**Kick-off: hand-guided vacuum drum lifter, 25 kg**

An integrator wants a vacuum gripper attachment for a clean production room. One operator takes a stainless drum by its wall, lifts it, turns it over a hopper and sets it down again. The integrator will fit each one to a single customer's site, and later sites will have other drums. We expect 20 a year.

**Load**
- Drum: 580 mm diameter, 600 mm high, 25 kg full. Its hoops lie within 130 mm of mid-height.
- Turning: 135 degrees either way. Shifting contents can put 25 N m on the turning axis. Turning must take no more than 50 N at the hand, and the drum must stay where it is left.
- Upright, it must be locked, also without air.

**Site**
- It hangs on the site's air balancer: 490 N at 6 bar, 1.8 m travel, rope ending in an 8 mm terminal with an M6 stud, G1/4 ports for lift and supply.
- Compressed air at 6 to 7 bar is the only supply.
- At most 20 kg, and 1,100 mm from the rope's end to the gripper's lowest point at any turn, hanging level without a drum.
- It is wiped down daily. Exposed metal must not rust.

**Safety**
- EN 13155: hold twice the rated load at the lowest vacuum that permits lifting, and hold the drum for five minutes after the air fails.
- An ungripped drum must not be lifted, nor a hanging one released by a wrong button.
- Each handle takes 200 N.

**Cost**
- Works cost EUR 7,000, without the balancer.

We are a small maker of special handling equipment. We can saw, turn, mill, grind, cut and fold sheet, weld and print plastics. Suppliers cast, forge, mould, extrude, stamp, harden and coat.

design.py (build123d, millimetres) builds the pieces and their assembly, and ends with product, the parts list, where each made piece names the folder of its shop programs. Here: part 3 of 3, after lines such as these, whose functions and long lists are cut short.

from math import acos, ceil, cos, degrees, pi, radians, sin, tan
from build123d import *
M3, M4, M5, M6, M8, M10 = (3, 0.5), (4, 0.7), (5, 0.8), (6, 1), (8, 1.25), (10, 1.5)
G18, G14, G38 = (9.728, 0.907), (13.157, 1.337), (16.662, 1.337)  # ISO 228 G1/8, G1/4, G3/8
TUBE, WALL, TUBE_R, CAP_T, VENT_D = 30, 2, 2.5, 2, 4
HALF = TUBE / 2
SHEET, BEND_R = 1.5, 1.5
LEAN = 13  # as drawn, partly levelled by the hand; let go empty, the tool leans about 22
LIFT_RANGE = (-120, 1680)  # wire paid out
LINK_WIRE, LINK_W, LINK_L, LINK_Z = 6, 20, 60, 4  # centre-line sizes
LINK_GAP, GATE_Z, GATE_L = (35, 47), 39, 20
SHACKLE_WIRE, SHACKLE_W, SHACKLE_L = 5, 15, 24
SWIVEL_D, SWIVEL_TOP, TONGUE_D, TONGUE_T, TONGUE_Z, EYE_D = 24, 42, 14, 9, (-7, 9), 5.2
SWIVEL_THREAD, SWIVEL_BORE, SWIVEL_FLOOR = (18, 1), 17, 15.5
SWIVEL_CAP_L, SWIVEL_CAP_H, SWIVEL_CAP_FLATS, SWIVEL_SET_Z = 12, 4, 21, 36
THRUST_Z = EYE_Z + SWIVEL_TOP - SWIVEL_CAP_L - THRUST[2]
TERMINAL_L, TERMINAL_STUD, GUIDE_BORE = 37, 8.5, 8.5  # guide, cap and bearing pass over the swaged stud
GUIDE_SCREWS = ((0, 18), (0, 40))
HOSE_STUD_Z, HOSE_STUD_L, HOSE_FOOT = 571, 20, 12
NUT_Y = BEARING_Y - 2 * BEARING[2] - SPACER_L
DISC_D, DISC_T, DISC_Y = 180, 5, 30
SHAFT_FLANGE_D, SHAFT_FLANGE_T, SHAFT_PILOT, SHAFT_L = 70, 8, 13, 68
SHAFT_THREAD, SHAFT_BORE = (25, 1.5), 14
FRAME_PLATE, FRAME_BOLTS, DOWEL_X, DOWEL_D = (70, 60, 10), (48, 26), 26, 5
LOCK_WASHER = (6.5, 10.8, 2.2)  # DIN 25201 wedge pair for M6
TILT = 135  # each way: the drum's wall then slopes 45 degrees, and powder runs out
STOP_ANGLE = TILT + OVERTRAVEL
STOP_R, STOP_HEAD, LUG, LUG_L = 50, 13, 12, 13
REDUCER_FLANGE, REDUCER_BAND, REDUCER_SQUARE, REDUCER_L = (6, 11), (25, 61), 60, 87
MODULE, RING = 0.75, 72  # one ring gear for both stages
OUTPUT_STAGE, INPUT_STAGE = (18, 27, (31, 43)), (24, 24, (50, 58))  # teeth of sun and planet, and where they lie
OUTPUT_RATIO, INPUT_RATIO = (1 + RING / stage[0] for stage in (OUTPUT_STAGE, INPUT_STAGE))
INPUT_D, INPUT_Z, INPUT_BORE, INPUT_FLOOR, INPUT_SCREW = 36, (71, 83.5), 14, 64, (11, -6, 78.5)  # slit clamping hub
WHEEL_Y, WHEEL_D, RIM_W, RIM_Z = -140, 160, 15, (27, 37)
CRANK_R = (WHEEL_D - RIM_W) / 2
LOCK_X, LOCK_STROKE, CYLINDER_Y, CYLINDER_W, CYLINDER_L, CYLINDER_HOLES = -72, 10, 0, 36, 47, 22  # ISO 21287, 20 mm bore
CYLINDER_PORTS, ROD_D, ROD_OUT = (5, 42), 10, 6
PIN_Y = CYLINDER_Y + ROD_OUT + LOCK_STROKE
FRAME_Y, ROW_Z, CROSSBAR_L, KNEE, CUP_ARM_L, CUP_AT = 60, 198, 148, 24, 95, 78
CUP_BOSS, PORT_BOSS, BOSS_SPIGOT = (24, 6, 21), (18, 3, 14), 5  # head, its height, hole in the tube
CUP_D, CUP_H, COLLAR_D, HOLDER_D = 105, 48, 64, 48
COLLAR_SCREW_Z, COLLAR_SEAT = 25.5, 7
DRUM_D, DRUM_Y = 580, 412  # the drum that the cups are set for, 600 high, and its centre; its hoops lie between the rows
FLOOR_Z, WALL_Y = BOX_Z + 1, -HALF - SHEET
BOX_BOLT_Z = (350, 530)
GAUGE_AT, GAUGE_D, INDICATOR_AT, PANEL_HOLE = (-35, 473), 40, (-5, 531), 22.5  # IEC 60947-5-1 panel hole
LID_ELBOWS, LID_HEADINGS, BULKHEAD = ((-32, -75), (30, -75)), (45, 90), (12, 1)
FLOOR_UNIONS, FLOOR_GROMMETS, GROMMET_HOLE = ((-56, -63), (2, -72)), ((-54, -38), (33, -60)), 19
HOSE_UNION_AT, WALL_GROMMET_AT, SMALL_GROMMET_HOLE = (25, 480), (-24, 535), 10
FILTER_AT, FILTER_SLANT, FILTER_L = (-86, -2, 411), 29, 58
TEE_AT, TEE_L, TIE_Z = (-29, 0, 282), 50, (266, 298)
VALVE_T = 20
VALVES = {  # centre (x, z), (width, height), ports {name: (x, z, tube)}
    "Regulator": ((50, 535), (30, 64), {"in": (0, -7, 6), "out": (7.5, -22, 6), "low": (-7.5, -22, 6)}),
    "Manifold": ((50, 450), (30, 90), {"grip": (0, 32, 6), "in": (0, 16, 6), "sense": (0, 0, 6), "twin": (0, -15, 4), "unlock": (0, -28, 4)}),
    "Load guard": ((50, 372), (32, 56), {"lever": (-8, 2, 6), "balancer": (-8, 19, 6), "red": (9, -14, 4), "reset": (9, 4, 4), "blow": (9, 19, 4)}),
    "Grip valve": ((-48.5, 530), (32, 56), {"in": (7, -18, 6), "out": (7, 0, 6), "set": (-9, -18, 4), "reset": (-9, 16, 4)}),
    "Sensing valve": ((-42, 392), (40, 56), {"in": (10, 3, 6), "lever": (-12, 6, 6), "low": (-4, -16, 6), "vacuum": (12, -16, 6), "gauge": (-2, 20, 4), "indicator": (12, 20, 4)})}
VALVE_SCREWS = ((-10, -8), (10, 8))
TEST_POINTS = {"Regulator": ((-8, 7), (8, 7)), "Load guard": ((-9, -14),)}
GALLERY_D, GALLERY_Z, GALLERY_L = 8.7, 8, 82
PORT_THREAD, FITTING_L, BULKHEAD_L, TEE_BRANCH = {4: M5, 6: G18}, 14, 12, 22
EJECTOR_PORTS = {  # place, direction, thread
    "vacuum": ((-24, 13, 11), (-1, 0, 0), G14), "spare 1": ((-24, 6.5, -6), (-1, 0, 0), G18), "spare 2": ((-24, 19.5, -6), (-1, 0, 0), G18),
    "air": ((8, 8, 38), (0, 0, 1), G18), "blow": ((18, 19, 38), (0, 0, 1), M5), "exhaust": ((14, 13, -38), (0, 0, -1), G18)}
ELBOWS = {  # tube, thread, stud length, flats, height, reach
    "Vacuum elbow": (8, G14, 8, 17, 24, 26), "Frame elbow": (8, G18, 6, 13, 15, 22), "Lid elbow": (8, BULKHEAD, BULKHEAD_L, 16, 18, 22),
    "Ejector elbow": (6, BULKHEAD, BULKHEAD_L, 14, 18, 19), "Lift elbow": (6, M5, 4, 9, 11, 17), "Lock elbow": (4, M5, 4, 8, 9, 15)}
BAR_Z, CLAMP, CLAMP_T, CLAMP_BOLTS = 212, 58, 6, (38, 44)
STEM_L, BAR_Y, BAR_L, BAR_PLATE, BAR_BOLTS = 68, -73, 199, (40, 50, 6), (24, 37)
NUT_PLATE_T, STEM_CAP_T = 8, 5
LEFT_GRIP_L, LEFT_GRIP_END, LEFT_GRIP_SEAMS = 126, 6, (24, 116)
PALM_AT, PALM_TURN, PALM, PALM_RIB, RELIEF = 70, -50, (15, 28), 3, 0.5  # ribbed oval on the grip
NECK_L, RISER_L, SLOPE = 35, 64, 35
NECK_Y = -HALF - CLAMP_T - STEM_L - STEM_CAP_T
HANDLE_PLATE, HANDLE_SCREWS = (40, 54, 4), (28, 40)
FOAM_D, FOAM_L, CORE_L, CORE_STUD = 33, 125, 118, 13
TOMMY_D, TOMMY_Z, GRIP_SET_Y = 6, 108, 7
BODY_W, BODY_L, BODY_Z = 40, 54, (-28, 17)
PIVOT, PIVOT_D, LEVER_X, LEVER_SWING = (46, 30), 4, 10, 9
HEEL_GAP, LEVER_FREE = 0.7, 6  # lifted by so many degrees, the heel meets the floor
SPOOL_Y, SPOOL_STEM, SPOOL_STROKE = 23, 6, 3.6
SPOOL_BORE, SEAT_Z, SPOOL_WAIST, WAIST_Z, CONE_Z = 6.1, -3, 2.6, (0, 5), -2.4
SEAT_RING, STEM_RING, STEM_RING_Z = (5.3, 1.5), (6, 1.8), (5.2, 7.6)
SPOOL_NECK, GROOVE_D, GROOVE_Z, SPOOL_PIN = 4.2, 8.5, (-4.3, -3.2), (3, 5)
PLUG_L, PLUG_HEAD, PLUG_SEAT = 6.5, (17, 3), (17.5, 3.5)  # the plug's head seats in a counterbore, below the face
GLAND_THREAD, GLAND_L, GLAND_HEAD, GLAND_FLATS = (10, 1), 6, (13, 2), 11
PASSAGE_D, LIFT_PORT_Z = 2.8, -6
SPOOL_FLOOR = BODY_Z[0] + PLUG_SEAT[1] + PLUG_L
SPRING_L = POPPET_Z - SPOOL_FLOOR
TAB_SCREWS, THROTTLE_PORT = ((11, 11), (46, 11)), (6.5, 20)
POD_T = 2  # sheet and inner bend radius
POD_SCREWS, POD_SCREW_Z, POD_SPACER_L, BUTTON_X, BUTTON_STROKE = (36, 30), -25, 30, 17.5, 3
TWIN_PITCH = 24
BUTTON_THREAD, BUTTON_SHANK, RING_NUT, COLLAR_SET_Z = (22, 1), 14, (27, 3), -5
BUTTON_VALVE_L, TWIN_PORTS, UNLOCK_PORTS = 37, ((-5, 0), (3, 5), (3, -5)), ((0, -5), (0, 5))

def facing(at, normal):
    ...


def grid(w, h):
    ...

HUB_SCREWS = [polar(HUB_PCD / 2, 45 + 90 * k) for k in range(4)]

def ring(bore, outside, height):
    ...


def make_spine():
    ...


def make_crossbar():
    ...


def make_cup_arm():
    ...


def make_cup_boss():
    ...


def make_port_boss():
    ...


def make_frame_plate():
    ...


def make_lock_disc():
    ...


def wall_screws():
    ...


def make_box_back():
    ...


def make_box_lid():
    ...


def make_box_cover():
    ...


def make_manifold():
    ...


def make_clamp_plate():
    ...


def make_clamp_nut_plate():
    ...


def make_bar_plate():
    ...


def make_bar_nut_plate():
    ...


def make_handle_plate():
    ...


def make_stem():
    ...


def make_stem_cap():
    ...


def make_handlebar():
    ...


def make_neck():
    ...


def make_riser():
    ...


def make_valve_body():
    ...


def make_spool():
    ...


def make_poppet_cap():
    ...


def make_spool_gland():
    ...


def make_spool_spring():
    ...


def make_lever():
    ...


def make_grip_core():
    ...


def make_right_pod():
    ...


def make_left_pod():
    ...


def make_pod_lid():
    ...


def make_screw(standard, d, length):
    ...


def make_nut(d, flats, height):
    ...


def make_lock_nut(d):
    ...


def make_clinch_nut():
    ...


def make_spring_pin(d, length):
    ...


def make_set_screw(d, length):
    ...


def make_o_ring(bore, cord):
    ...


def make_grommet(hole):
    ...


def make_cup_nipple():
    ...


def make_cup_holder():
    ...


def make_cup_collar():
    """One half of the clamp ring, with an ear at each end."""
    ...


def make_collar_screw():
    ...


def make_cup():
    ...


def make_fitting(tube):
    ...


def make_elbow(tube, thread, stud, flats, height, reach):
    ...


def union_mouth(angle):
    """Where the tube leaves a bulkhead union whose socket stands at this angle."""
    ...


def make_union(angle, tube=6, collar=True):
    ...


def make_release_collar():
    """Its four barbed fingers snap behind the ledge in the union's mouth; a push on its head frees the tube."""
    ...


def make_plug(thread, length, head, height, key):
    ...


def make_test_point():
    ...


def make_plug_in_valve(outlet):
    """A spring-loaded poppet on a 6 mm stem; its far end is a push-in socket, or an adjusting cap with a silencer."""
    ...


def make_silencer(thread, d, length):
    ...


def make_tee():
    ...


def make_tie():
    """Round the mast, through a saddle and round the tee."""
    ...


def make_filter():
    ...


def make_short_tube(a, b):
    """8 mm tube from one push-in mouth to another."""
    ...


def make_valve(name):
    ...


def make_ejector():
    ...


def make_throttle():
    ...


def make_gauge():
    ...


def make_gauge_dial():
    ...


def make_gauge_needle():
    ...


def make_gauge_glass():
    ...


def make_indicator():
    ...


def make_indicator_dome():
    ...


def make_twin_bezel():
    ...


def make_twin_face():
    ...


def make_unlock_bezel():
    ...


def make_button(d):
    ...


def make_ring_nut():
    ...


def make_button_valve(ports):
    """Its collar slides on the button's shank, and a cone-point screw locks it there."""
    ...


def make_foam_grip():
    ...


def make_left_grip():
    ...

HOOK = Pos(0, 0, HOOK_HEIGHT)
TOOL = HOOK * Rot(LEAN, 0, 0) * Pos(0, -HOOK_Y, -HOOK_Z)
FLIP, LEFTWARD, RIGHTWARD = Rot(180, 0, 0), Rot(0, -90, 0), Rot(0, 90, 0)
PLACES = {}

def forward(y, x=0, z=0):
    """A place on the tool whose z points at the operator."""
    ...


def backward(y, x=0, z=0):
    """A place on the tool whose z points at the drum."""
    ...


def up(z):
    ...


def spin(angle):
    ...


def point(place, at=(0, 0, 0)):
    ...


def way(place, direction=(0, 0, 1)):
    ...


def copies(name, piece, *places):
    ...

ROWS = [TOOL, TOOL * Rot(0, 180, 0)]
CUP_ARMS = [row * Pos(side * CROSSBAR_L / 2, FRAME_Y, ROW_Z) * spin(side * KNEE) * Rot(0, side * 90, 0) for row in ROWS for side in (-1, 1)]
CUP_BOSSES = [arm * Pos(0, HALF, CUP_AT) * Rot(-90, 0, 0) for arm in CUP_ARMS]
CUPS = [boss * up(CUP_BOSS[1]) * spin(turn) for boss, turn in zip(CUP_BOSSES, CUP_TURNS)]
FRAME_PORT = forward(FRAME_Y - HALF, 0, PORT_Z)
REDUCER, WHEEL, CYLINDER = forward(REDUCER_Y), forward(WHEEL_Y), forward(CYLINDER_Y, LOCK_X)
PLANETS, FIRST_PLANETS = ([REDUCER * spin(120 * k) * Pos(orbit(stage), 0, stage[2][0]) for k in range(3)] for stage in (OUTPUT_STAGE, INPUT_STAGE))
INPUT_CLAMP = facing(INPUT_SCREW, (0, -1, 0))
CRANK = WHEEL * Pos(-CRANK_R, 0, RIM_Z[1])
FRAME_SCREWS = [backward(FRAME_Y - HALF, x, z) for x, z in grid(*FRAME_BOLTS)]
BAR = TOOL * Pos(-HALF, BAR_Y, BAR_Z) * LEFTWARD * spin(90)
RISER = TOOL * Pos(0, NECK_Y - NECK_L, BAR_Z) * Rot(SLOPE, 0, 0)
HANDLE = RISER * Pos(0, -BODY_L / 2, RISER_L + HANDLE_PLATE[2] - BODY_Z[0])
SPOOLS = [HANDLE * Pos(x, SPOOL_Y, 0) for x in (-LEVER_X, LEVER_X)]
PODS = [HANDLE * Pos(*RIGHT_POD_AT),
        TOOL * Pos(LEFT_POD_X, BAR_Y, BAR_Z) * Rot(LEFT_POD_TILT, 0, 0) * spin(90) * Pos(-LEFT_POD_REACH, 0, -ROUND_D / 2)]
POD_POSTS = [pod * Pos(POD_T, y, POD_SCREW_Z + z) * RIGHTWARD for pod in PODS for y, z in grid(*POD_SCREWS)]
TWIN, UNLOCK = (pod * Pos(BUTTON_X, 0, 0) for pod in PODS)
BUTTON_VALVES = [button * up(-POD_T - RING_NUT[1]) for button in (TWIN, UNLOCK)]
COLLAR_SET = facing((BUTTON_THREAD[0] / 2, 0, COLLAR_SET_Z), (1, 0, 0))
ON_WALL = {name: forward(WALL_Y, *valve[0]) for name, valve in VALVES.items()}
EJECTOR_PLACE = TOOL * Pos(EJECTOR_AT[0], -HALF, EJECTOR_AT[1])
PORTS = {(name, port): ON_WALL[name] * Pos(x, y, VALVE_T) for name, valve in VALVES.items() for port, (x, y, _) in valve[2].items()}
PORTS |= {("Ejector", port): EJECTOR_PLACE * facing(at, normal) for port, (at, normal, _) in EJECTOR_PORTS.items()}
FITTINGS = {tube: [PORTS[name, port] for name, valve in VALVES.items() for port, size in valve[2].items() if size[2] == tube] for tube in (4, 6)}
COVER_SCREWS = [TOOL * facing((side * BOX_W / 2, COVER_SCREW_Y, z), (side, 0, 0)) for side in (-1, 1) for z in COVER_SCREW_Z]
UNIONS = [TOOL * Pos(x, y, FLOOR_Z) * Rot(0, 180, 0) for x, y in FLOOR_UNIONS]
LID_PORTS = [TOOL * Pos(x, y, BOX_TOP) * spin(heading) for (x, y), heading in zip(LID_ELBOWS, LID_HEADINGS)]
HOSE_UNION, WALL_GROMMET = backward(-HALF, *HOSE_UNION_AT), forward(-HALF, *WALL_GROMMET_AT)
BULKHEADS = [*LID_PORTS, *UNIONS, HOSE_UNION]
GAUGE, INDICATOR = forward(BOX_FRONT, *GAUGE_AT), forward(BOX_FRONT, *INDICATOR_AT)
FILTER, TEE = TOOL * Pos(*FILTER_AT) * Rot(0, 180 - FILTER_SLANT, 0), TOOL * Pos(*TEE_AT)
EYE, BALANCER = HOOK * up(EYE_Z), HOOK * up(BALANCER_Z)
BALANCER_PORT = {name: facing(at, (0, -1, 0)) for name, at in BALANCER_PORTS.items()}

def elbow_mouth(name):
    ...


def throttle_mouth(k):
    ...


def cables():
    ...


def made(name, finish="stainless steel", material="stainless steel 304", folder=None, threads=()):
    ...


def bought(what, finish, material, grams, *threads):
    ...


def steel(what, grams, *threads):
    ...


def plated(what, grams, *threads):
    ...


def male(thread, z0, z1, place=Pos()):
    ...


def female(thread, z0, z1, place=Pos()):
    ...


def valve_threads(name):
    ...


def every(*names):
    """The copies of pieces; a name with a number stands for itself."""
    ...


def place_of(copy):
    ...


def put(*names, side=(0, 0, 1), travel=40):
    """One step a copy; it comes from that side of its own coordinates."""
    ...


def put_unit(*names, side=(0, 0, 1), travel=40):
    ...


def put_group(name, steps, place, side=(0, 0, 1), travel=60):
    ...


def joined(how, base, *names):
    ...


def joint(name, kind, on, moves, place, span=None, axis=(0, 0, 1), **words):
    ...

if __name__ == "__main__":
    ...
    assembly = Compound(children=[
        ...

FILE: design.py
        *copies("Breather", make_silencer(M5, 8, 4.5), TOOL * Pos(LOCK_X, CYLINDER_Y - CYLINDER_PORTS[1], CYLINDER_W / 2)),  # Breather

        *copies("Lock disc", make_lock_disc(), backward(DISC_Y)),  # Lock disc
        *copies("Stop screw", make_screw("ISO4762", 8, 14), forward(DISC_Y, 0, STOP_R)),  # Stop screw
        *copies("Stop nut", make_lock_nut(8), backward(DISC_Y + DISC_T, 0, STOP_R)),  # Stop nut
        *copies("Frame plate", make_frame_plate(), backward(DISC_Y + DISC_T)),  # Frame plate
        *copies("Frame dowel", make_spring_pin(DOWEL_D, 20), backward(DISC_Y - SHAFT_FLANGE_T, DOWEL_X)),  # Frame dowel
        *copies("Frame washer", ring(*LOCK_WASHER), *FRAME_SCREWS),  # Frame washer
        *copies("Frame screw", make_screw("ISO4762", 6, 25), *[place * up(LOCK_WASHER[2]) for place in FRAME_SCREWS]),  # Frame screw
        *copies("Spine", make_spine(), TOOL * Pos(0, FRAME_Y, 0)),  # Spine
        *copies("Crossbar", make_crossbar(), *[row * Pos(-CROSSBAR_L / 2, FRAME_Y, ROW_Z) * RIGHTWARD for row in ROWS]),  # Crossbar
        *copies("Cup arm", make_cup_arm(), *CUP_ARMS),  # Cup arm
        *copies("Cup boss", make_cup_boss(), *CUP_BOSSES),  # Cup boss
        *copies("Port boss", make_port_boss(), FRAME_PORT),  # Port boss
        *copies("Frame elbow", make_elbow(*ELBOWS["Frame elbow"]), FRAME_PORT * up(PORT_BOSS[1]) * spin(182)),  # Frame elbow
        *copies("Cup nipple", make_cup_nipple(), *CUPS),  # Cup nipple
        *copies("Cup holder", make_cup_holder(), *CUPS),  # Cup holder
        *copies("Cup collar", make_cup_collar(), *[cup * spin(angle) for angle in (0, 180) for cup in CUPS]),  # Cup collar
        *copies("Collar screw", make_collar_screw(), *[cup * Pos(side * COLLAR_D / 2, 0, COLLAR_SCREW_Z) * Rot(90, 0, 0) for side in (-1, 1) for cup in CUPS]),  # Collar screw
        *copies("Cup", make_cup(), *CUPS),  # Cup

        *copies("Box back", make_box_back(), TOOL),  # Box back
        *copies("Box lid", make_box_lid(), TOOL),  # Box lid
        *copies("Box cover", make_box_cover(), TOOL),  # Box cover
        *copies("Clinch nut", make_clinch_nut(), *[place * up(-2 * SHEET) * FLIP for place in COVER_SCREWS]),  # Clinch nut
        *copies("Cover screw", make_screw("ISO7380", 3, 6), *COVER_SCREWS),  # Cover screw
        *copies("Box bolt", make_screw("ISO7380", 6, 40), *[forward(WALL_Y, 0, z) for z in BOX_BOLT_Z]),  # Box bolt
        *copies("Box nut", make_lock_nut(6), *[backward(HALF, 0, z) for z in BOX_BOLT_Z]),  # Box nut
        *copies("Regulator", make_valve("Regulator"), ON_WALL["Regulator"]),  # Regulator
        *copies("Manifold", make_manifold(), ON_WALL["Manifold"]),  # Manifold
        *copies("Load guard", make_valve("Load guard"), ON_WALL["Load guard"]),  # Load guard
        *copies("Grip valve", make_valve("Grip valve"), ON_WALL["Grip valve"]),  # Grip valve
        *copies("Sensing valve", make_valve("Sensing valve"), ON_WALL["Sensing valve"]),  # Sensing valve
        *copies("Test point", make_test_point(), *[ON_WALL[name] * Pos(x, y, VALVE_T) for name, places in TEST_POINTS.items() for x, y in places]),  # Test point
        *copies("Valve screw", make_screw("ISO7380", 4, 8), *[backward(-HALF, x, z) for x, z in wall_screws()[:-2]]),  # Valve screw
        *copies("Ejector", make_ejector(), EJECTOR_PLACE),  # Ejector
        *copies("Ejector screw", make_screw("ISO7380", 4, 8), *[forward(WALL_Y, x, z) for x, z in wall_screws()[-2:]]),  # Ejector screw
        *copies("Port plug", make_plug(G18, 6, 12.4, 1.6, 4), PORTS["Ejector", "spare 1"], PORTS["Ejector", "spare 2"], ON_WALL["Manifold"] * facing((0, -VALVES["Manifold"][1][1] / 2, GALLERY_Z), (0, -1, 0))),  # Port plug
        *copies("Silencer", make_silencer(G18, 13, 24), PORTS["Ejector", "exhaust"]),  # Silencer
        *copies("Signal fitting", make_fitting(4), *FITTINGS[4], PORTS["Ejector", "blow"]),  # Signal fitting
        *copies("Air fitting", make_fitting(6), *FITTINGS[6], PORTS["Ejector", "air"]),  # Air fitting
        *copies("Vacuum elbow", make_elbow(*ELBOWS["Vacuum elbow"]), EJECTOR_PLACE * Pos(*EJECTOR_PORTS["vacuum"][0]) * LEFTWARD * spin(180)),  # Vacuum elbow
        *copies("Filter", make_filter(), FILTER),  # Filter
        *copies("Tee", make_tee(), TEE),  # Tee
        *copies("Ejector tube", make_short_tube(elbow_mouth("Vacuum elbow"), FILTER * FLIP), TOOL),  # Ejector tube
        *copies("Filter tube", make_short_tube(FILTER * up(FILTER_L), TEE * up(TEE_L / 2)), TOOL),  # Filter tube
        *copies("Cable tie", make_tie(), *[TOOL * up(z) for z in TIE_Z]),  # Cable tie
        *copies("Lid elbow", make_elbow(*ELBOWS["Lid elbow"]), LID_PORTS[1]),  # Lid elbow
        *copies("Ejector elbow", make_elbow(*ELBOWS["Ejector elbow"]), LID_PORTS[0]),  # Ejector elbow
        *copies("Hose union", make_union(0, 8, collar=False), HOSE_UNION),  # Hose union
        *copies("Straight union", make_union(0), UNIONS[0]),  # Straight union
        *copies("Angled union", make_union(45), UNIONS[1]),  # Angled union
        *copies("Release collar", make_release_collar(), UNIONS[0] * union_mouth(0), UNIONS[1] * union_mouth(45)),  # Release collar
        *copies("Bulkhead nut", make_nut(BULKHEAD[0], 15, 4), *[place * up(-SHEET) * FLIP for place in BULKHEADS]),  # Bulkhead nut
        *copies("Floor grommet", make_grommet(GROMMET_HOLE), *[TOOL * Pos(x, y, FLOOR_Z) for x, y in FLOOR_GROMMETS]),  # Floor grommet
        *copies("Wall grommet", make_grommet(SMALL_GROMMET_HOLE), WALL_GROMMET),  # Wall grommet
        *copies("Gauge", make_gauge(), GAUGE),  # Gauge
        *copies("Gauge dial", make_gauge_dial(), GAUGE),  # Gauge dial
        *copies("Gauge needle", make_gauge_needle(), GAUGE * spin(-45)),  # Gauge needle
        *copies("Gauge glass", make_gauge_glass(), GAUGE),  # Gauge glass

        *copies("Gauge nut", make_nut(GAUGE_D - 2, 42, 4), GAUGE * up(-SHEET) * FLIP),  # Gauge nut
        *copies("Indicator", make_indicator(), INDICATOR),  # Indicator
        *copies("Indicator dome", make_indicator_dome(), INDICATOR),  # Indicator dome
        *copies("Indicator nut", make_nut(22, 27, 4), INDICATOR * up(-SHEET) * FLIP),  # Indicator nut

        *copies("Clamp plate", make_clamp_plate(), forward(-HALF, 0, BAR_Z)),  # Clamp plate
        *copies("Clamp nut plate", make_clamp_nut_plate(), backward(HALF, 0, BAR_Z)),  # Clamp nut plate
        *copies("Clamp screw", make_screw("ISO4762", 6, 45), *[forward(-HALF - CLAMP_T, x, BAR_Z + z) for x, z in grid(*CLAMP_BOLTS)]),  # Clamp screw
        *copies("Stem", make_stem(), forward(-HALF - CLAMP_T, 0, BAR_Z)),  # Stem
        *copies("Stem cap", make_stem_cap(), forward(NECK_Y + STEM_CAP_T, 0, BAR_Z)),  # Stem cap
        *copies("Neck", make_neck(), forward(NECK_Y, 0, BAR_Z)),  # Neck
        *copies("Riser", make_riser(), RISER),  # Riser
        *copies("Handle plate", make_handle_plate(), RISER * up(RISER_L)),  # Handle plate
        *copies("Handle screw", make_screw("ISO4762", 4, 12), *[RISER * Pos(x, y, RISER_L) * FLIP for x, y in grid(*HANDLE_SCREWS)]),  # Handle screw
        *copies("Bar plate", make_bar_plate(), BAR),  # Bar plate
        *copies("Bar nut plate", make_bar_nut_plate(), BAR * up(-TUBE) * FLIP),  # Bar nut plate
        *copies("Bar screw", make_screw("ISO7380", 6, 45), *[BAR * Pos(x, y, BAR_PLATE[2]) for x, y in grid(*BAR_BOLTS)]),  # Bar screw
        *copies("Handlebar", make_handlebar(), BAR * up(BAR_PLATE[2])),  # Handlebar
        *copies("Left grip", make_left_grip(), BAR * up(BAR_PLATE[2] + BAR_L + LEFT_GRIP_END - LEFT_GRIP_L) * spin(PALM_TURN)),  # Left grip

        *copies("Valve body", make_valve_body(), HANDLE),  # Valve body
        *copies("Grip core", make_grip_core(), HANDLE * Rot(90, 0, 0)),  # Grip core
        *copies("Grip set screw", make_set_screw(5, 12), HANDLE * Pos(M10[0] / 2 + 12, GRIP_SET_Y, 0) * RIGHTWARD),  # Grip set screw
        *copies("Foam grip", make_foam_grip(), HANDLE * Rot(90, 0, 0)),  # Foam grip
        *copies("Spool", make_spool(), *SPOOLS),  # Spool
        *copies("Spool seal", make_o_ring(*SEAT_RING), *[spool * up((SEAT_Z + GROOVE_Z[0]) / 2) for spool in SPOOLS]),  # Spool seal
        *copies("Poppet cap", make_poppet_cap(), *SPOOLS),  # Poppet cap
        *copies("Stem seal", make_o_ring(*STEM_RING), *[spool * up(sum(STEM_RING_Z) / 2) for spool in SPOOLS]),  # Stem seal
        *copies("Spool plug", make_plug(G14, PLUG_L, *PLUG_HEAD, 6), *[spool * up(BODY_Z[0] + PLUG_SEAT[1]) * FLIP for spool in SPOOLS]),  # Spool plug
        *copies("Spool spring", make_spool_spring(), *[spool * up(SPOOL_FLOOR) for spool in SPOOLS]),  # Spool spring
        *copies("Spool gland", make_spool_gland(), *[spool * up(BODY_Z[1]) for spool in SPOOLS]),  # Spool gland
        *copies("Down lever", make_lever(), HANDLE * Pos(-LEVER_X, 0, 0)),  # Down lever
        *copies("Up lever", make_lever(), HANDLE * Pos(LEVER_X, 0, 0)),  # Up lever
        *copies("Lever pin", make_spring_pin(PIVOT_D, BODY_W), HANDLE * Pos(-BODY_W / 2, *PIVOT) * RIGHTWARD),  # Lever pin
        *copies("Throttle", make_throttle(), *[HANDLE * Pos(x, BODY_L, 0) * Rot(-90, 0, 0) * spin(90) for x in (-LEVER_X, LEVER_X)]),  # Throttle
        *copies("Back-pressure valve", make_plug_in_valve("silencer"), throttle_mouth(0)),  # Back-pressure valve
        *copies("Check valve", make_plug_in_valve("socket"), throttle_mouth(1)),  # Check valve
        *copies("Lift elbow", make_elbow(*ELBOWS["Lift elbow"]), HANDLE * Pos(BODY_W / 2, SPOOL_Y, LIFT_PORT_Z) * RIGHTWARD * spin(-56)),  # Lift elbow

        *copies("Right pod", make_right_pod(), PODS[0]),  # Right pod
        *copies("Left pod", make_left_pod(), PODS[1]),  # Left pod
        *copies("Tab screw", make_screw("ISO7380", 5, 10), *[HANDLE * Pos(-BODY_W / 2 - POD_T, y, z) * LEFTWARD for y, z in TAB_SCREWS]),  # Tab screw
        *copies("Pod spacer", make_nut(3, 5.5, POD_SPACER_L), *POD_POSTS),  # Pod spacer
        *copies("Pod screw", make_screw("ISO7380", 3, 6), *[post * up(-POD_T) * FLIP for post in POD_POSTS]),  # Pod screw
        *copies("Pod lid", make_pod_lid(), *[pod * Pos(POD_T + POD_SPACER_L, 0, POD_SCREW_Z) * Plane.YZ.location for pod in PODS]),  # Pod lid
        *copies("Lid screw", make_screw("ISO7380", 3, 6), *[post * up(POD_SPACER_L + POD_T) for post in POD_POSTS]),  # Lid screw
        *copies("Twin bezel", make_twin_bezel(), TWIN),  # Twin bezel
        *copies("Twin face", make_twin_face(), TWIN),  # Twin face
        *copies("Green button", make_button(19), TWIN * Pos(0, TWIN_PITCH / 2, 9)),  # Green button
        *copies("Red button", make_button(19), TWIN * Pos(0, -TWIN_PITCH / 2, 9)),  # Red button
        *copies("Twin valve", make_button_valve(TWIN_PORTS), BUTTON_VALVES[0]),  # Twin valve
        *copies("Unlock bezel", make_unlock_bezel(), UNLOCK),  # Unlock bezel
        *copies("Unlock button", make_button(24), UNLOCK * up(5)),  # Unlock button
        *copies("Unlock valve", make_button_valve(UNLOCK_PORTS), BUTTON_VALVES[1]),  # Unlock valve
        *copies("Button nut", make_ring_nut(), *BUTTON_VALVES),  # Button nut
        *copies("Button set screw", make_set_screw(3, 3), *[valve * COLLAR_SET * up(3) for valve in BUTTON_VALVES]),  # Button set screw
    ])

    HOIST, GEARBOX = "air balancer: pneumatic lift cylinder with wire rope, 50 kg, 1.8 m, 6 bar", "planetary reducer, flange type, size 64, 20:1, 44 N m, 70 peak, 14 mm clamping hub, ring gear and output face nickel-plated outside"
    CUP, GAUGE_NAME = "suction cup 105 mm, polyurethane, with G3/8 holder", "vacuum gauge 40 mm, panel mount"
    TWIN_NAME, UNLOCK_NAME = "twin push-button head 22 mm, spring return", "push-button head 22 mm, spring return"
    LOCK_NAME, CRANK_NAME = "compact air cylinder ISO 21287, 20 bore, 10 stroke, spring extended", "revolving handle M8"
    ALUMINIUM, BRASS, GEAR_STEEL, BACK = "aluminium 6061-T6", "brass C360", "case-hardening steel 16MnCr5", (0, 0, -1)
    PAYLOAD, TOOL_GRAMS = 25, 16500
    BALANCER_GRAMS = 2500  # estimate for its lower end; the whole balancer is heavier

    pieces = {}
    for name in ("Foot tube", "Foot cap", "Mast", "Top arm", "Rail", "Tube cap", "Bearing sleeve", "Pillar", "Stop lug", "Lock bracket",
                 "Outer spacer", "Inner spacer", "Mast sleeve", "Lock boss", "Stem cap", "Wheel shaft", "Wheel washer", "Lock disc", "Frame plate", "Spine",
                 "Crossbar", "Cup arm", "Cup boss", "Port boss", "Box back", "Box lid", "Box cover", "Clamp plate", "Clamp nut plate", "Stem",
                 "Neck", "Riser", "Handle plate", "Bar plate", "Bar nut plate", "Handlebar", "Right pod", "Left pod", "Pod lid"):
        pieces |= made(name)
    pieces |= {
        **made("Swivel barrel", threads=[female(SWIVEL_THREAD, SWIVEL_TOP, SWIVEL_TOP - SWIVEL_CAP_L - 1.5)]),
        **made("Swivel cap", "phosphor bronze", "phosphor bronze", threads=[male(SWIVEL_THREAD, 0, -SWIVEL_CAP_L)]),
        **made("Lock bush", "phosphor bronze", "phosphor bronze"),
        **made("Lock pin", material="stainless steel 420"),
        **made("Tilt shaft", material="stainless steel 420", threads=[male(SHAFT_THREAD, DISC_Y - NUT_Y + 1, SHAFT_L)]),  # bar as sold: tempered, yield 600 MPa
        **made("Brake disc", "#2b2220 plastic", "phenolic laminate"),
        **made("Drive hub", material="stainless steel 420"),
        **made("Manifold", "aluminium", ALUMINIUM),
        **made("Valve body", "#1b1a1d anodised", ALUMINIUM, threads=[
            female(M10, 0, -CORE_STUD, Rot(90, 0, 0)), *[female(GLAND_THREAD, 0, -GLAND_L, Pos(x, SPOOL_Y, BODY_Z[1])) for x in (-LEVER_X, LEVER_X)]]),
        **made("Grip core", threads=[male(M10, 0, -CORE_STUD)]),
        **made("Spool", "brass", BRASS),
        **made("Poppet cap", "brass", BRASS),
        **made("Spool gland", threads=[male(GLAND_THREAD, 0, -GLAND_L)]),
        **made("Spool spring", material="stainless spring steel 301"),
        **made("Down lever", "#d8202c paint", "PA12", "lever"),
        **made("Up lever", "#17462f paint", "PA12", "lever"),
        "Balancer": steel(HOIST, BALANCER_GRAMS, *[female(M4, 0, 10, Pos(x, y)) for x, y in GUIDE_SCREWS], *[female(G14, 0, -10, place) for place in BALANCER_PORT.values()]),
        "Hose-break valve": plated("hose-break valve (air fuse) G1/4 for 8 mm tube, shuts at 200 l/min", 42, male(G14, 0, -8)),
        "Supply fitting": plated("push-in fitting G1/4 for 8 mm tube", 18, male(G14, 0, -8)),
        "Hose stud": steel("weld stud ISO 13918 PT M5x20", 3, male(M5, 1.5, HOSE_STUD_L)),
        "Hose clamp": bought("clamp for twin hose 2 x 8 mm", "black plastic", "PA6", 4),
        "Wire guide": bought("wire guide of the balancer", "black plastic", "acetal (POM)", 9),
        "Wire end": steel(HOIST, 15, male(M6, 0, -TERMINAL_STUD)),
        "Thrust race": steel("thrust ball bearing F8-16M", 3),
        "Thrust washer": steel("thrust ball bearing F8-16M", 2),
        "Shackle": steel("D shackle 5 mm", 14, female(M5, -2.7, 2.7, Plane.XZ.offset(-SHACKLE_W / 2).location)),
        "Shackle pin": steel("shackle pin M5", 5, male(M5, 2.7 - SHACKLE_W / 2, -2.7 - SHACKLE_W / 2)),
        "Link": steel("quick link 6 mm, long", 29),
        "Link gate": steel("quick link 6 mm, long", 10),
        "Bearing outer": {"bought": "BEARING 6005"},
        "Bearing inner": {"bought": "BEARING 6005"},
        "Circlip": bought("internal retaining clip DIN 472 47x1.75", "stainless steel", "stainless spring steel 301", 7) | {"flexible": True},
        "Shaft nut": steel("shaft nut DIN 981 KM5 M25x1.5", 28, female(SHAFT_THREAD, 0, 7)),
        "Tab washer": steel("tab washer DIN 5406 MB5", 6),
        "Frame dowel": bought("slotted spring pin ISO 8752, 5 x 20", "stainless steel", "stainless spring steel 301", 2),
        "Lever pin": bought("slotted spring pin ISO 8752, 4 x 40", "stainless steel", "stainless spring steel 301", 2.5),
        "Frame washer": steel("wedge-lock washer pair DIN 25201, M6", 1),
        "Hub key": bought("parallel key DIN 6885 A 5x5x28", "stainless steel", "stainless steel 420", 5),
        "Tolerance ring": bought("tolerance ring 14 x 12 for torque slip, 4.5 N m", "stainless steel", "stainless spring steel 301", 1),
        "Brake ring": bought("shim ring DIN 988 30x42x1", "stainless steel", "stainless spring steel 301", 5),
        "Brake spring": bought("wave spring 35 x 27, three turns, free length 4.4, 280 N at 3", "stainless steel", "stainless spring steel 301", 5),
        "Handwheel": bought("three-spoke handwheel 160 mm, cast, turned rim, bore 14 H7, M8 for a handle", "aluminium", "aluminium A356", 285, female(M8, *RIM_Z, Pos(-CRANK_R, 0))),
        "Reducer flange": bought(GEARBOX, "aluminium", ALUMINIUM, 165),
        "Reducer ring": bought(GEARBOX, "chrome", GEAR_STEEL, 220),
        "Reducer adapter": bought(GEARBOX, "aluminium", ALUMINIUM, 160),
        "Reducer carrier": bought(GEARBOX, "chrome", GEAR_STEEL, 320, *[female(M5, 0, 8, Pos(x, y)) for x, y in HUB_SCREWS]),
        "Reducer planet": bought(GEARBOX, "steel", GEAR_STEEL, 25),
        "First carrier": bought(GEARBOX, "steel", GEAR_STEEL, 120),
        "First planet": bought(GEARBOX, "steel", GEAR_STEEL, 13),
        "Reducer sun": bought(GEARBOX, "blackened steel", GEAR_STEEL, 110, female(M4, INPUT_SCREW[1] - 0.5, -18, INPUT_CLAMP)),
        "Input screw": bought(GEARBOX, "blackened steel", "alloy steel 42CrMo4", 3, male(M4, 0, -16)),
        "Crank spindle": steel(CRANK_NAME, 45, male(M8, 0, -9)),
        "Crank grip": bought(CRANK_NAME, "black plastic", "bakelite", 48),
        "Lock cylinder": bought(LOCK_NAME, "aluminium", ALUMINIUM, 120, *[female(M5, 0, -5, facing((0, CYLINDER_W / 2, z), (0, 1, 0))) for z in CYLINDER_PORTS]),
        "Lock piston": steel(LOCK_NAME, 25, female(M6, CYLINDER_Y - PIN_Y, CYLINDER_Y - PIN_Y + 11)),
        "Breather": bought("sintered breather M5", "brass", "sintered bronze", 2, male(M5, 0, -4)),
        "Silencer": bought("sintered silencer G1/8", "brass", "sintered bronze", 12, male(G18, 0, -4)),
        "Cup nipple": bought(CUP, "aluminium", ALUMINIUM, 17, male(G38, 0, -9)),
        "Cup holder": bought(CUP, "black plastic", "PA6-GF30", 30),
        "Cup collar": bought(CUP, "#f5d312 plastic", "PA6", 10),
        "Collar screw": steel(CUP, 2),
        "Cup": bought(CUP, "#cf1f35 plastic", "TPU", 55),
        "Regulator": bought("two-station manifold regulator G1/8, relieving, set to 6 and 2.2 bar", "dark grey plastic", ALUMINIUM, 110, *valve_threads("Regulator")),
        "Load guard": bought("3/2 air valve on a sub-base, normally open, pilot set to 2.5 bar", "aluminium", ALUMINIUM, 110, *valve_threads("Load guard")),
        "Grip valve": bought("3/2 air valve G1/8, bistable, air piloted", "aluminium", ALUMINIUM, 110, *valve_threads("Grip valve")),
        "Sensing valve": bought("5/2 dual-pressure air valve on a sub-base, vacuum operated at -0.6 bar", "aluminium", ALUMINIUM, 130, *valve_threads("Sensing valve")),
        "Ejector": bought("vacuum ejector with check valve and blow-off, -0.8 bar", "#1b1a1d anodised", ALUMINIUM, 240,
                          *[female(thread, 0, -10, facing(at, normal)) for at, normal, thread in EJECTOR_PORTS.values()],
                          *[female(M4, 0, -8, facing((x, 0, z), (0, -1, 0))) for x, z in VALVE_SCREWS]),
        "Check valve": bought("non-return valve, 6 mm stem to push-in socket, opens at 0.1 bar", "black plastic", "PBT-GF30", 6),
        "Back-pressure valve": bought("adjustable relief valve with silencer on a 6 mm stem, set to 1.8 bar", "black plastic", "PBT-GF30", 8),
        "Test point": plated("self-closing gauge nipple M5", 4, male(M5, 0, -5)),
        "Port plug": bought("blanking plug G1/8", "brass", BRASS, 4, male(G18, 0, -6)),
        "Signal fitting": plated("push-in fitting M5 for 4 mm tube", 4, male(M5, 0, -5)),
        "Air fitting": plated("push-in fitting G1/8 for 6 mm tube", 9, male(G18, 0, -5)),
        **{name: plated(f"push-in swivel {name.lower()} for {tube} mm tube", round(flats * reach / 12), male(thread, 0, -stud)) for name, (tube, thread, stud, flats, _, reach) in ELBOWS.items()},
        "Straight union": bought("bulkhead push-in union for 6 mm tube", "light grey plastic", "PBT-GF30", 8, male(BULKHEAD, 0, -BULKHEAD_L)),
        "Angled union": bought("bulkhead push-in union for 6 mm tube, 45 degrees", "light grey plastic", "PBT-GF30", 10, male(BULKHEAD, 0, -BULKHEAD_L)),
        "Hose union": plated("bulkhead push-in union, 8 to 6 mm tube", 14, male(BULKHEAD, 0, -BULKHEAD_L)),
        "Release collar": bought("release collar for 6 mm push-in union", "#1fa878 plastic", "acetal (POM)", 0.3),
        "Bulkhead nut": plated("bulkhead nut M12x1", 3, female(BULKHEAD, 0, 4)),
        "Filter": bought("inline vacuum filter for 8 mm tube", "white plastic", "PC", 15),
        "Ejector tube": bought("polyurethane tube 8 x 1.25, 70 long", "black plastic", "TPU", 2.2),
        "Filter tube": bought("polyurethane tube 8 x 1.25, 96 long", "black plastic", "TPU", 3),
        "Tee": plated("push-in tee 8-6-8", 28),
        "Cable tie": bought("cable tie 4.8 mm with spacer saddle", "black plastic", "PA6", 2) | {"flexible": True},
        "Floor grommet": bought("grommet for a 19 mm hole", "black rubber", "rubber NBR", 1),
        "Wall grommet": bought("grommet for a 10 mm hole", "black rubber", "rubber NBR", 0.5),
        "Gauge": plated(GAUGE_NAME, 70, male((GAUGE_D - 2, 1), 0, -12)),
        "Gauge dial": bought(GAUGE_NAME, "white paint", ALUMINIUM, 3),
        "Gauge needle": bought(GAUGE_NAME, "black paint", ALUMINIUM, 0.1),
        "Gauge glass": bought(GAUGE_NAME, "clear", "PC", 1),
        "Gauge nut": plated("panel nut M38x1", 13, female((GAUGE_D - 2, 1), 0, 4)),
        "Indicator": bought("pneumatic indicator 22 mm", "#1d2430 plastic", "PA6", 14, male((22, 1), 0, -12)),
        "Indicator dome": bought("pneumatic indicator 22 mm", "chrome", "PC", 2),
        "Indicator nut": bought("panel nut M22x1", "black plastic", "PA6", 1, female((22, 1), 0, 4)),
        "Left grip": bought("ergonomic grip for 22 mm tube", "#4a4e55 rubber", "rubber", 70),
        "Foam grip": bought("foam grip for 22 mm tube", "#26272d rubber", "foam", 18),
        "Throttle": plated("banjo flow control valve G1/8 with knob", 30, male(G18, 0, -6)),
        "Twin bezel": bought(TWIN_NAME, "chrome", "zinc", 50, male(BUTTON_THREAD, 0, -7)),
        "Twin face": bought(TWIN_NAME, "dark grey plastic", "PA6", 1),
        "Green button": bought(TWIN_NAME, "#12b060 plastic", "PA6", 2),
        "Red button": bought(TWIN_NAME, "#f0453e plastic", "PA6", 2),
        "Twin valve": bought("two 3/2 button valves on a mounting collar", "black plastic", "PA6-GF30", 60, female(M3, 0, 2.5, COLLAR_SET)),
        "Unlock bezel": bought(UNLOCK_NAME, "chrome", "zinc", 30, male(BUTTON_THREAD, 0, -7)),
        "Unlock button": bought(UNLOCK_NAME, "#2a282d plastic", "PA6", 3),
        "Unlock valve": bought("3/2 button valve on a mounting collar", "black plastic", "PA6-GF30", 45, female(M3, 0, 2.5, COLLAR_SET)),
        "Button nut": plated("slotted ring nut M22x1", 5, female(BUTTON_THREAD, 0, RING_NUT[1])),
        **{name: {"bought": standard, "finish": "stainless steel"} for name, standard in {
            "Hub screw": "ISO10642 M5x12", "Wheel screw": "ISO10642 M5x16", "Reducer screw": "ISO7380 M4x12", "Cylinder screw": "ISO4762 M4x50",
            "Stop screw": "ISO4762 M8x14", "Stop nut": "ISO7040 M8", "Frame screw": "ISO4762 M6x25",
            "Wire nut": "ISO7040 M6", "Hose nut": "ISO7040 M5", "Button set screw": "ISO4026 M3x3",
            "Box bolt": "ISO7380 M6x40", "Box nut": "ISO7040 M6", "Clamp screw": "ISO4762 M6x45", "Handle screw": "ISO4762 M4x12",
            "Bar screw": "ISO7380 M6x45", "Grip set screw": "ISO4026 M5x12", "Swivel set screw": "ISO4026 M3x3", "Guide screw": "ISO10642 M4x12"}.items()},
        # Screws that clamp only a sheet stretch too little to stay tight: they are bought with a nylon patch, which bears being undone.
        **{name: {"bought": f"ISO7380 {size} with thread lock patch DIN 267-28", "finish": "stainless steel"} for name, size in {
            "Cover screw": "M3x6", "Pod screw": "M3x6", "Lid screw": "M3x6", "Valve screw": "M4x8", "Ejector screw": "M4x8", "Tab screw": "M5x10"}.items()},
        "Clinch nut": {"bought": "CLINCH M3", "finish": "stainless steel", "material": "stainless steel 420, hardened"},  # the type made for stainless sheet
        "Pod spacer": steel("hexagon spacer M3x30, tapped through", 5, female(M3, 0, POD_SPACER_L)),
        "Spool plug": bought("flanged blanking plug G1/4 with captive O-ring", "brass", BRASS, 11, male(G14, 0, -PLUG_L)),
        "Stem seal": {"bought": "ORING 6x1.8", "material": "rubber NBR"},
        "Spool seal": {"bought": "ORING 5.3x1.5", "material": "rubber NBR"}}

    def pod_steps(k, head, valve):
        posts = range(4 * k + 1, 4 * k + 5)
        from_inside = [{"put": [copy], "path": [way(BUTTON_VALVES[k], (0, 0, -drop)), way(BUTTON_VALVES[k], (40, 0, 0))]}
                       for copy, drop in ((f"Button nut-{k + 1}", BUTTON_SHANK), (f"{valve}-1", 10))]
        return [*put_unit(*head), *from_inside, *put(f"Button set screw-{k + 1}"),
                *[step for n in posts for step in put(f"Pod spacer-{n}", f"Pod screw-{n}")],
                *put(f"Pod lid-{k + 1}", *[f"Lid screw-{n}" for n in posts], travel=12)]

    def spool_steps(k):
        poppet = put(f"Poppet cap-{k + 1}", f"Spool seal-{k + 1}", f"Spool-{k + 1}")
        return [*put(f"Stem seal-{k + 1}", f"Spool gland-{k + 1}"), *put_group(f"spool {k + 1}", poppet, SPOOLS[k], BACK, 70),
                *put(f"Spool spring-{k + 1}", side=BACK), *put(f"Spool plug-{k + 1}")]

    tool_steps = [
        *put("Foot tube", "Bearing sleeve", "Lock bracket", "Lock boss", "Stop lug", "Pillar", "Foot cap", "Mast", "Mast sleeve", "Top arm", "Tube cap-5", "Hose stud", travel=60),
        *put("Rail", side=(0, 1, 0)),
        *put("Lock bush"),
        *put_unit("Bearing outer-1", "Bearing inner-1", side=BACK, travel=60),
        *put("Outer spacer", "Inner spacer", side=BACK, travel=60),
        *put_unit("Bearing outer-2", "Bearing inner-2", side=BACK),
        *put("Circlip"),
        *put_group("shaft", put("Tilt shaft", "Frame dowel"), REDUCER, BACK, 80),
        *put("Tab washer", "Shaft nut"),
        *put_group("lock", [*put_unit("Lock cylinder", "Lock piston"), *put("Lock pin", "Lock elbow", "Breather")], CYLINDER),
        *put("Cylinder screw", travel=60),
        *put_group("reducer", [*put_unit("Reducer flange", "Reducer ring", "Reducer adapter", "Reducer carrier", "Reducer planet", "First carrier", "First planet", "Reducer sun"),
                               *put("Drive hub", "Hub screw"), *put("Hub key", side=(1, 0, 0)), *put("Brake ring"),
                               *put_group("wheel shaft", [*put("Wheel shaft"), *put("Brake spring", "Brake disc", side=BACK), {"put": ["Tolerance ring-1"], "in_place": "opened"}], REDUCER),
                               *put("Input screw")], REDUCER),
        *put("Reducer screw", "Handwheel", "Wheel washer", "Wheel screw"),
        *put_unit("Crank spindle", "Crank grip"),
        *put_group("disc", put("Lock disc", "Stop screw", "Stop nut"), REDUCER, BACK),
        *put_group("cup frame", [*put("Spine", "Port boss"), *put("Frame plate", side=BACK), *put("Crossbar", side=(-1, 0, 0)),
                                 *put("Cup arm", "Cup boss", *every("Tube cap")[:4], "Frame elbow")], REDUCER, BACK),
        *put("Frame washer", "Frame screw"),
        *[step for k in (1, 2, 3, 4) for step in put_unit(f"Cup nipple-{k}", f"Cup holder-{k}", f"Cup collar-{k}", f"Cup collar-{k + 4}", f"Collar screw-{k}", f"Collar screw-{k + 4}", f"Cup-{k}")],
        *put_group("box", [*put("Box back", "Clinch nut", "Box lid", "Floor grommet", "Wall grommet", travel=20),
                           *put("Lid elbow", "Ejector elbow", "Straight union", "Angled union", "Hose union", "Release collar", "Bulkhead nut", travel=20),
                           {"put": ["Regulator-1"], "path": [way(TOOL, (0, 0, -12)), way(TOOL, (0, -90, 0))]},
                           *put_group("manifold", put("Manifold", "Port plug-3"), REDUCER, travel=90),
                           *put("Load guard", "Grip valve", "Sensing valve", travel=90), *put("Valve screw"),
                           *put("Ejector", side=(0, 1, 0)),
                           *put("Ejector screw", "Port plug-1", "Port plug-2", "Silencer", "Vacuum elbow", "Test point", "Signal fitting", "Air fitting", travel=15)], REDUCER),
        *put("Box bolt", "Box nut", travel=45),
        *put("Tee", side=(-1, 0, 0)),
        *[{"put": [tie], "in_place": "tied"} for tie in every("Cable tie")],
        *put("Filter", side=(0, 1, 0)),
        *[{"put": [tube], "in_place": "threaded"} for tube in every("Ejector tube", "Filter tube")],
        {"group": "cover", "steps": [*put("Box cover"), *put_unit("Gauge", "Gauge dial", "Gauge needle", "Gauge glass"), *put("Gauge nut"),
                                     *put_unit("Indicator", "Indicator dome"), *put("Indicator nut")]},
        {"put": ["@cover"], "path": [way(TOOL, (0, 0, -7)), way(TOOL, (0, -100, 0))]},
        *put("Cover screw"),
        *put("Hose clamp", side=(1, 0, 0)), *put("Hose nut"),
        *put_group("stem", put("Clamp plate", "Stem", "Stem cap", "Neck", "Riser", "Handle plate"), REDUCER),
        *put("Clamp nut plate", side=(1, 0, 0), travel=70), *put("Clamp screw", travel=48),
        *put_group("handlebar", [*put("Bar plate", "Handlebar"), *put("Left pod", side=BACK)], BAR),
        *put("Bar nut plate", "Bar screw", travel=42),
        *pod_steps(1, ("Unlock bezel", "Unlock button"), "Unlock valve"),
        *put("Left grip", travel=130),
        *put_group("control handle", [*put("Valve body"), *spool_steps(0), *spool_steps(1), *put("Down lever", "Up lever"),
                                      *put("Lever pin", "Throttle", "Check valve", "Back-pressure valve", "Lift elbow", "Grip core", "Grip set screw", travel=45), *put("Foam grip", travel=130),
                                      *put_group("right pod", [*put("Right pod"), *pod_steps(0, ("Twin bezel", "Twin face", "Green button", "Red button"), "Twin valve")], HANDLE, (-1, 0, 0)),
                                      *put("Tab screw")], HANDLE),
        *put("Handle screw", travel=15)]

    product = {
        "name": "Vacuum drum lifter 25 kg",
        "yearly": 20,
        "pieces": pieces,
        "bodies": {
            "balancer": every("Balancer", "Wire guide", "Guide screw", "Hose-break valve", "Supply fitting"),
            "wire": every("Wire end", "Wire nut", "Thrust race"),
            "swivel": every("Swivel barrel", "Swivel cap", "Swivel set screw", "Thrust washer"),
            "link": every("Shackle", "Shackle pin", "Link", "Link gate"),  # link and shackle also rock in each other
            "cup frame": every("Tilt shaft", "Bearing inner", "Inner spacer", "Tab washer", "Shaft nut", "Drive hub", "Hub key", "Hub screw", "Reducer carrier", "Lock disc",
                               "Stop screw", "Stop nut", "Frame plate", "Frame dowel", "Frame washer", "Frame screw", "Spine", "Crossbar", "Cup arm", "Cup boss", "Port boss",
                               "Frame elbow", "Cup nipple", "Cup holder", "Cup collar", "Collar screw", "Cup") + every("Tube cap")[:4],
            "handwheel": every("Reducer sun", "Input screw", "Wheel shaft", "Brake disc", "Brake spring", "Tolerance ring", "Handwheel", "Wheel washer", "Wheel screw", "Crank spindle"),
            "crank grip": every("Crank grip"),
            **{f"planet {k}": [f"Reducer planet-{k}"] for k in (1, 2, 3)},
            "first carrier": every("First carrier"),
            **{f"first planet {k}": [f"First planet-{k}"] for k in (1, 2, 3)},
            "lock pin": every("Lock piston", "Lock pin"),
            "down lever": every("Down lever"),
            "up lever": every("Up lever"),
            "down spool": ["Spool-1", "Spool seal-1", "Poppet cap-1"],
            "up spool": ["Spool-2", "Spool seal-2", "Poppet cap-2"],
            "green button": every("Green button"),
            "red button": every("Red button"),
            "unlock button": every("Unlock button")},
        "joins": [  # all welds are TIG
            *joined("weld", "Foot tube-1", "Foot cap", "Bearing sleeve", "Pillar", "Stop lug", "Lock bracket"),
            *joined("weld", "Mast-1", "Foot cap-1", "Top arm", "Mast sleeve"),
            *joined("weld", "Lock bracket-1", "Lock boss"),
            *joined("weld", "Top arm-1", "Rail", "Tube cap-5", "Hose stud"),
            *joined("weld", "Spine-1", "Crossbar", "Frame plate", "Port boss"),
            *[join for k in (1, 2, 3, 4) for join in joined("weld", f"Cup arm-{k}", f"Crossbar-{(k + 1) // 2}", f"Tube cap-{k}", f"Cup boss-{k}")],
            *joined("weld", "Stem-1", "Clamp plate", "Stem cap"),
            *joined("weld", "Neck-1", "Stem cap", "Riser"),
            *joined("weld", "Riser-1", "Handle plate"),
            *joined("weld", "Handlebar-1", "Bar plate", "Left pod"),
            *joined("weld", "Box back-1", "Box lid"),
            *joined("press", "Box back-1", "Clinch nut"),
            *joined("press", "Lock bush-1", "Lock bracket", "Lock boss"),
            *joined("press", "Tilt shaft-1", "Frame dowel"),
            *joined("press", "Valve body-1", "Lever pin"),
            *joined("press", "Handlebar-1", "Left grip"),
            *joined("glue", "Grip core-1", "Foam grip"),  # contact adhesive
            *joined("glue", "Reducer adapter-1", "Brake ring"),
            *joined("clamp", "Reducer sun-1", "Wheel shaft"),
            *joined("press", "Tolerance ring-1", "Wheel shaft", "Handwheel"),
            *[join for k in (1, 2) for join in joined("press", f"Spool-{k}", f"Poppet cap-{k}")],
            *joined("press", "Gauge-1", "Gauge glass", "Gauge dial"),
            *joined("press", "Gauge dial-1", "Gauge needle"),  # the needle sits on the gauge's own spindle
            *joined("press", "Ejector tube-1", "Vacuum elbow", "Filter"),  # tubes and stems are held by push-in collets
            *joined("press", "Filter tube-1", "Filter", "Tee"),
            *joined("press", "Throttle-1", "Back-pressure valve"),
            *joined("press", "Throttle-2", "Check valve"),
            *joined("snap", "Straight union-1", "Release collar-1"),
            *joined("snap", "Angled union-1", "Release collar-2"),
            *joined("tie", "Mast-1", "Cable tie"),
            *joined("tie", "Tee-1", "Cable tie"),
            *joined("linked", "Shackle-1", "Link")],
        "joints": [
            joint("lift", "cord", "balancer", "wire", BALANCER, LIFT_RANGE, BACK),
            joint("yaw", "hinge", "wire", "swivel", HOOK * up(THRUST_Z)),  # no stop: the seven coils take up a turn each way, and the hose clamp their pull
            # Sway and pitch swing free under the hands at any height off the floor, and have no stops; these are the ranges of use
            joint("sway", "hinge", "swivel", "link", EYE, (-15, 15), (0, 1, 0), after={"lift": LIFT_RANGE[0]}),
            joint("pitch", "hinge", "link", "tool", HOOK, (-LEAN - 22, 10), (1, 0, 0), slack=True, holds_by="hand"),
            joint("tilt", "hinge", "tool", "cup frame", forward(0), (-STOP_ANGLE, STOP_ANGLE), after={"lock": LOCK_STROKE}, holds_by=["Lock pin-1", "Lock disc-1"]),
            joint("handwheel", "hinge", "tool", "handwheel", REDUCER * up(REDUCER_L - 10), holds_by=["Brake disc-1", "Brake ring-1"]),
            joint("crank", "hinge", "handwheel", "crank grip", CRANK),
            *[joint(f"planet {k + 1}", "hinge", "cup frame", f"planet {k + 1}", place) for k, place in enumerate(PLANETS)],
            joint("first carrier", "hinge", "tool", "first carrier", REDUCER * up(OUTPUT_STAGE[2][1])),
            *[joint(f"first planet {k + 1}", "hinge", "first carrier", f"first planet {k + 1}", place) for k, place in enumerate(FIRST_PLANETS)],
            joint("lock", "slide", "tool", "lock pin", CYLINDER, (0, LOCK_STROKE)),
            *[joint(f"{name} lever", "hinge", "tool", f"{name} lever", HANDLE * Pos(x, *PIVOT), (-LEVER_FREE, LEVER_SWING), (1, 0, 0)) for name, x in (("down", -LEVER_X), ("up", LEVER_X))],
            *[joint(f"{name} spool", "slide", "tool", f"{name} spool", place, (-SPOOL_STROKE, 0)) for name, place in zip(("down", "up"), SPOOLS)],
            *[joint(f"{name.lower()} button", "slide", "tool", f"{name.lower()} button", place_of(f"{name} button-1"), (0, BUTTON_STROKE), BACK) for name in ("Green", "Red", "Unlock")]],
        "stops": [{"joint": "tilt", "at": STOP_ANGLE, "between": ["Stop screw-1", "Stop lug-1"]},
                  {"joint": "tilt", "at": -STOP_ANGLE, "between": ["Stop screw-1", "Stop lug-2"]}],
        "couples": [{"follows": "first carrier", "drive": "tilt", "ratio": OUTPUT_RATIO, "between": ["First carrier-1", "Reducer carrier-1"], "unit": True},
                    {"follows": "handwheel", "drive": "first carrier", "ratio": INPUT_RATIO, "between": ["Reducer sun-1", "First carrier-1"], "unit": True},
                    *[{"follows": f"planet {k}", "drive": "tilt", "ratio": -RING / OUTPUT_STAGE[1], "between": [f"Reducer planet-{k}", "Reducer carrier-1"], "unit": True} for k in (1, 2, 3)],
                    *[{"follows": f"first planet {k}", "drive": "first carrier", "ratio": -RING / INPUT_STAGE[1], "between": [f"First planet-{k}", "First carrier-1"], "unit": True} for k in (1, 2, 3)]],
        "followers": [{"joint": "down spool", "between": ["Spool-1", "Down lever-1"], "toward": 1},
                      {"joint": "up spool", "between": ["Spool-2", "Up lever-1"], "toward": 1}],
        "springs": [{"copy": f"Spool spring-{k + 1}", "from": ["tool", point(SPOOLS[k] * up(SPOOL_FLOOR))], "to": [body, point(SPOOLS[k] * up(SPOOL_FLOOR + SPRING_L))]}
                    for k, body in enumerate(("down spool", "up spool"))],
        # Both at the regulator's 6 bar. The lift has no brake: it is held by its air, which the poppets, the check valve and the hose-break valve shut in;
        # as on any air balancer it rises as the drum empties, and is trimmed with the down lever.
        "drives": [{"joint": "lift", "by": ["Balancer-1", "Wire end-1"], "rated": 490, "peak": 490, "speed": 450, "brake": False},
                   {"joint": "lock", "by": ["Lock cylinder-1", "Lock piston-1"], "rated": 120, "peak": 120, "speed": 50}],
        # The tool point is where the tilt axis meets the drum's wall, amid the four cups; the weight at the drum's centre stands under "loads".
        "tools": [{"on": "Spine-1", "at": point(TOOL, (0, DRUM_Y - DRUM_D / 2, 0)), "payload_kg": PAYLOAD}],
        # The only supply is air at 6 to 7 bar, through the upper bore of the red hose: lid elbow, regulator, manifold.
        # Manifold to grip valve, ejector; green sets that valve, red resets it and blows off, through the load guard,
        # which shuts above 2.5 bar in the balancer (82 N a bar: the empty tool floats at 2 bar, with an empty drum at 3.5, with 25 kg at 5).
        # Ejector to filter, tee, hose loop, cup frame and cups; the tee's branch to sensing valve and gauge.
        # The loop is 440 long and its elbow swivels; either end of the tilt takes 415 of it.
        # The sensing valve feeds the up lever: 2.2 bar, which raises only the empty tool, or 6 bar once the cups hold -0.6 bar.
        # Its other outlet works the indicator. That feed enters through the check valve, so the up lever can never vent the balancer.
        # The down lever exhausts through its throttle and the back-pressure valve, which keeps 1.8 bar: the released tool weighs 15 N in the hand.
        # Both levers to load guard and, by the hose's lower bore, the hose-break valve in the balancer's port: full-speed lowering
        # passes 130 l/min, a parted line shuts it. The balancer's own two black hoses are cut short
        # Manifold to the black button and the lock cylinder.
        "cables": cables(),
        # Screws without a patch, studs and the shackle pin are set with threadlocker, pipe threads with sealant; clamp and bar screws at 3 N m.
        "order": [
            {"group": "tool", "steps": tool_steps},
            *put_unit("Link", "Link gate"),
            {"put": ["@tool"], "turn": {"at": point(HOOK * up(LINK_Z + LINK_W / 2)), "axis": [0, 1, 0], "angle": -90},
             "path": [[-2.3, 0, 3], [0, 0, (sum(LINK_GAP) - LINK_W) / 2 - 3], [40, 0, 0]], "aside": {"Link gate-1": [0, 0, LINK_GAP[0] - GATE_Z - GATE_L / 2]}},
            {"put": ["Shackle-1"], "path": [[0, 0, -SHACKLE_L - SHACKLE_WIRE], [-1.5, 0, 0], [0, -30, 0]]},
            *put("Swivel barrel", "Shackle pin"),
            *put_group("rope", [*put_unit("Wire end", "Balancer"), *put("Hose-break valve", "Supply fitting"), *put("Wire guide", side=BACK), *put("Guide screw"),
                                *put("Swivel cap", side=BACK, travel=50), *put_unit("Thrust race", "Thrust washer", side=BACK), *put("Wire nut")], EYE),
            *put("Swivel set screw")],

        "show": [{"move": {"pitch": -LEAN, "lift": -45}, "seconds": 0.7},
                 {"move": {"green button": BUTTON_STROKE}, "seconds": 0.25},
                 {"move": {"green button": 0, "up lever": LEVER_SWING, "lift": LIFT_RANGE[0], "yaw": -35}, "seconds": 1},
                 {"move": {"up lever": 0, "unlock button": BUTTON_STROKE, "lock": LOCK_STROKE}, "seconds": 0.25},
                 {"move": {"tilt": TILT}, "seconds": 1.9},
                 {"move": {"tilt": 0, "yaw": 0}, "seconds": 1.6},
                 {"move": {"unlock button": 0, "lock": 0, "down lever": LEVER_SWING, "lift": -45}, "seconds": 0.7},
                 {"move": {"down lever": 0, "red button": BUTTON_STROKE}, "seconds": 0.25},
                 {"move": {"red button": 0, "pitch": 0}, "seconds": 0.5},
                 {"move": {"lift": 0}, "seconds": 0.3}],
        "carries": [{"on": every("Cup holder"), "newtons": PAYLOAD * 9.81}],
        "stands": False,
        "mounted": ["Balancer-1"],  # it hangs from a crane's trolley
        "spec": {
            "grams": TOOL_GRAMS + BALANCER_GRAMS,
            "loads": [{"on": "Spine-1", "newtons": PAYLOAD * 9.81, "way": [0, 0, -1], "at": point(TOOL, (0, DRUM_Y, 0))},
                      {"joint": "tilt", "newton_metres": 25}, {"in": "Valve body-1", "bar": 7}, {"in": "Manifold-1", "bar": 7},
                      *[{"on": grip, "newtons": 200, "way": [0, 0, -1]} for grip in every("Left grip", "Foam grip", "Crank grip")],
                      *[{"on": bezel, "newtons": 100, "way": way(place_of(bezel), BACK)} for bezel in every("Twin bezel", "Unlock bezel")]],
            "work": [{"drive": f"{name} lever", "by": "finger", "out": f"{name} spool", "travel": SPOOL_STROKE} for name in ("down", "up")],
            "flows": [{"of": "air", "bar": 6, "in": point(PLACES["Throttle"][k] * up(-8)), "out": point(place_of("Lift elbow-1") * up(-3)),
                       "open": {f"{name} lever": LEVER_SWING, f"{name} spool": -SPOOL_STROKE}, "shut": {f"{name} spool": 0}, "bore": 1.7}
                      for k, name in enumerate(("down", "up"))]}}
    moving = {copy for body in product["bodies"].values() for copy in body}
    product["bodies"]["tool"] = [copy for copy in every(*PLACES) if copy not in moving]
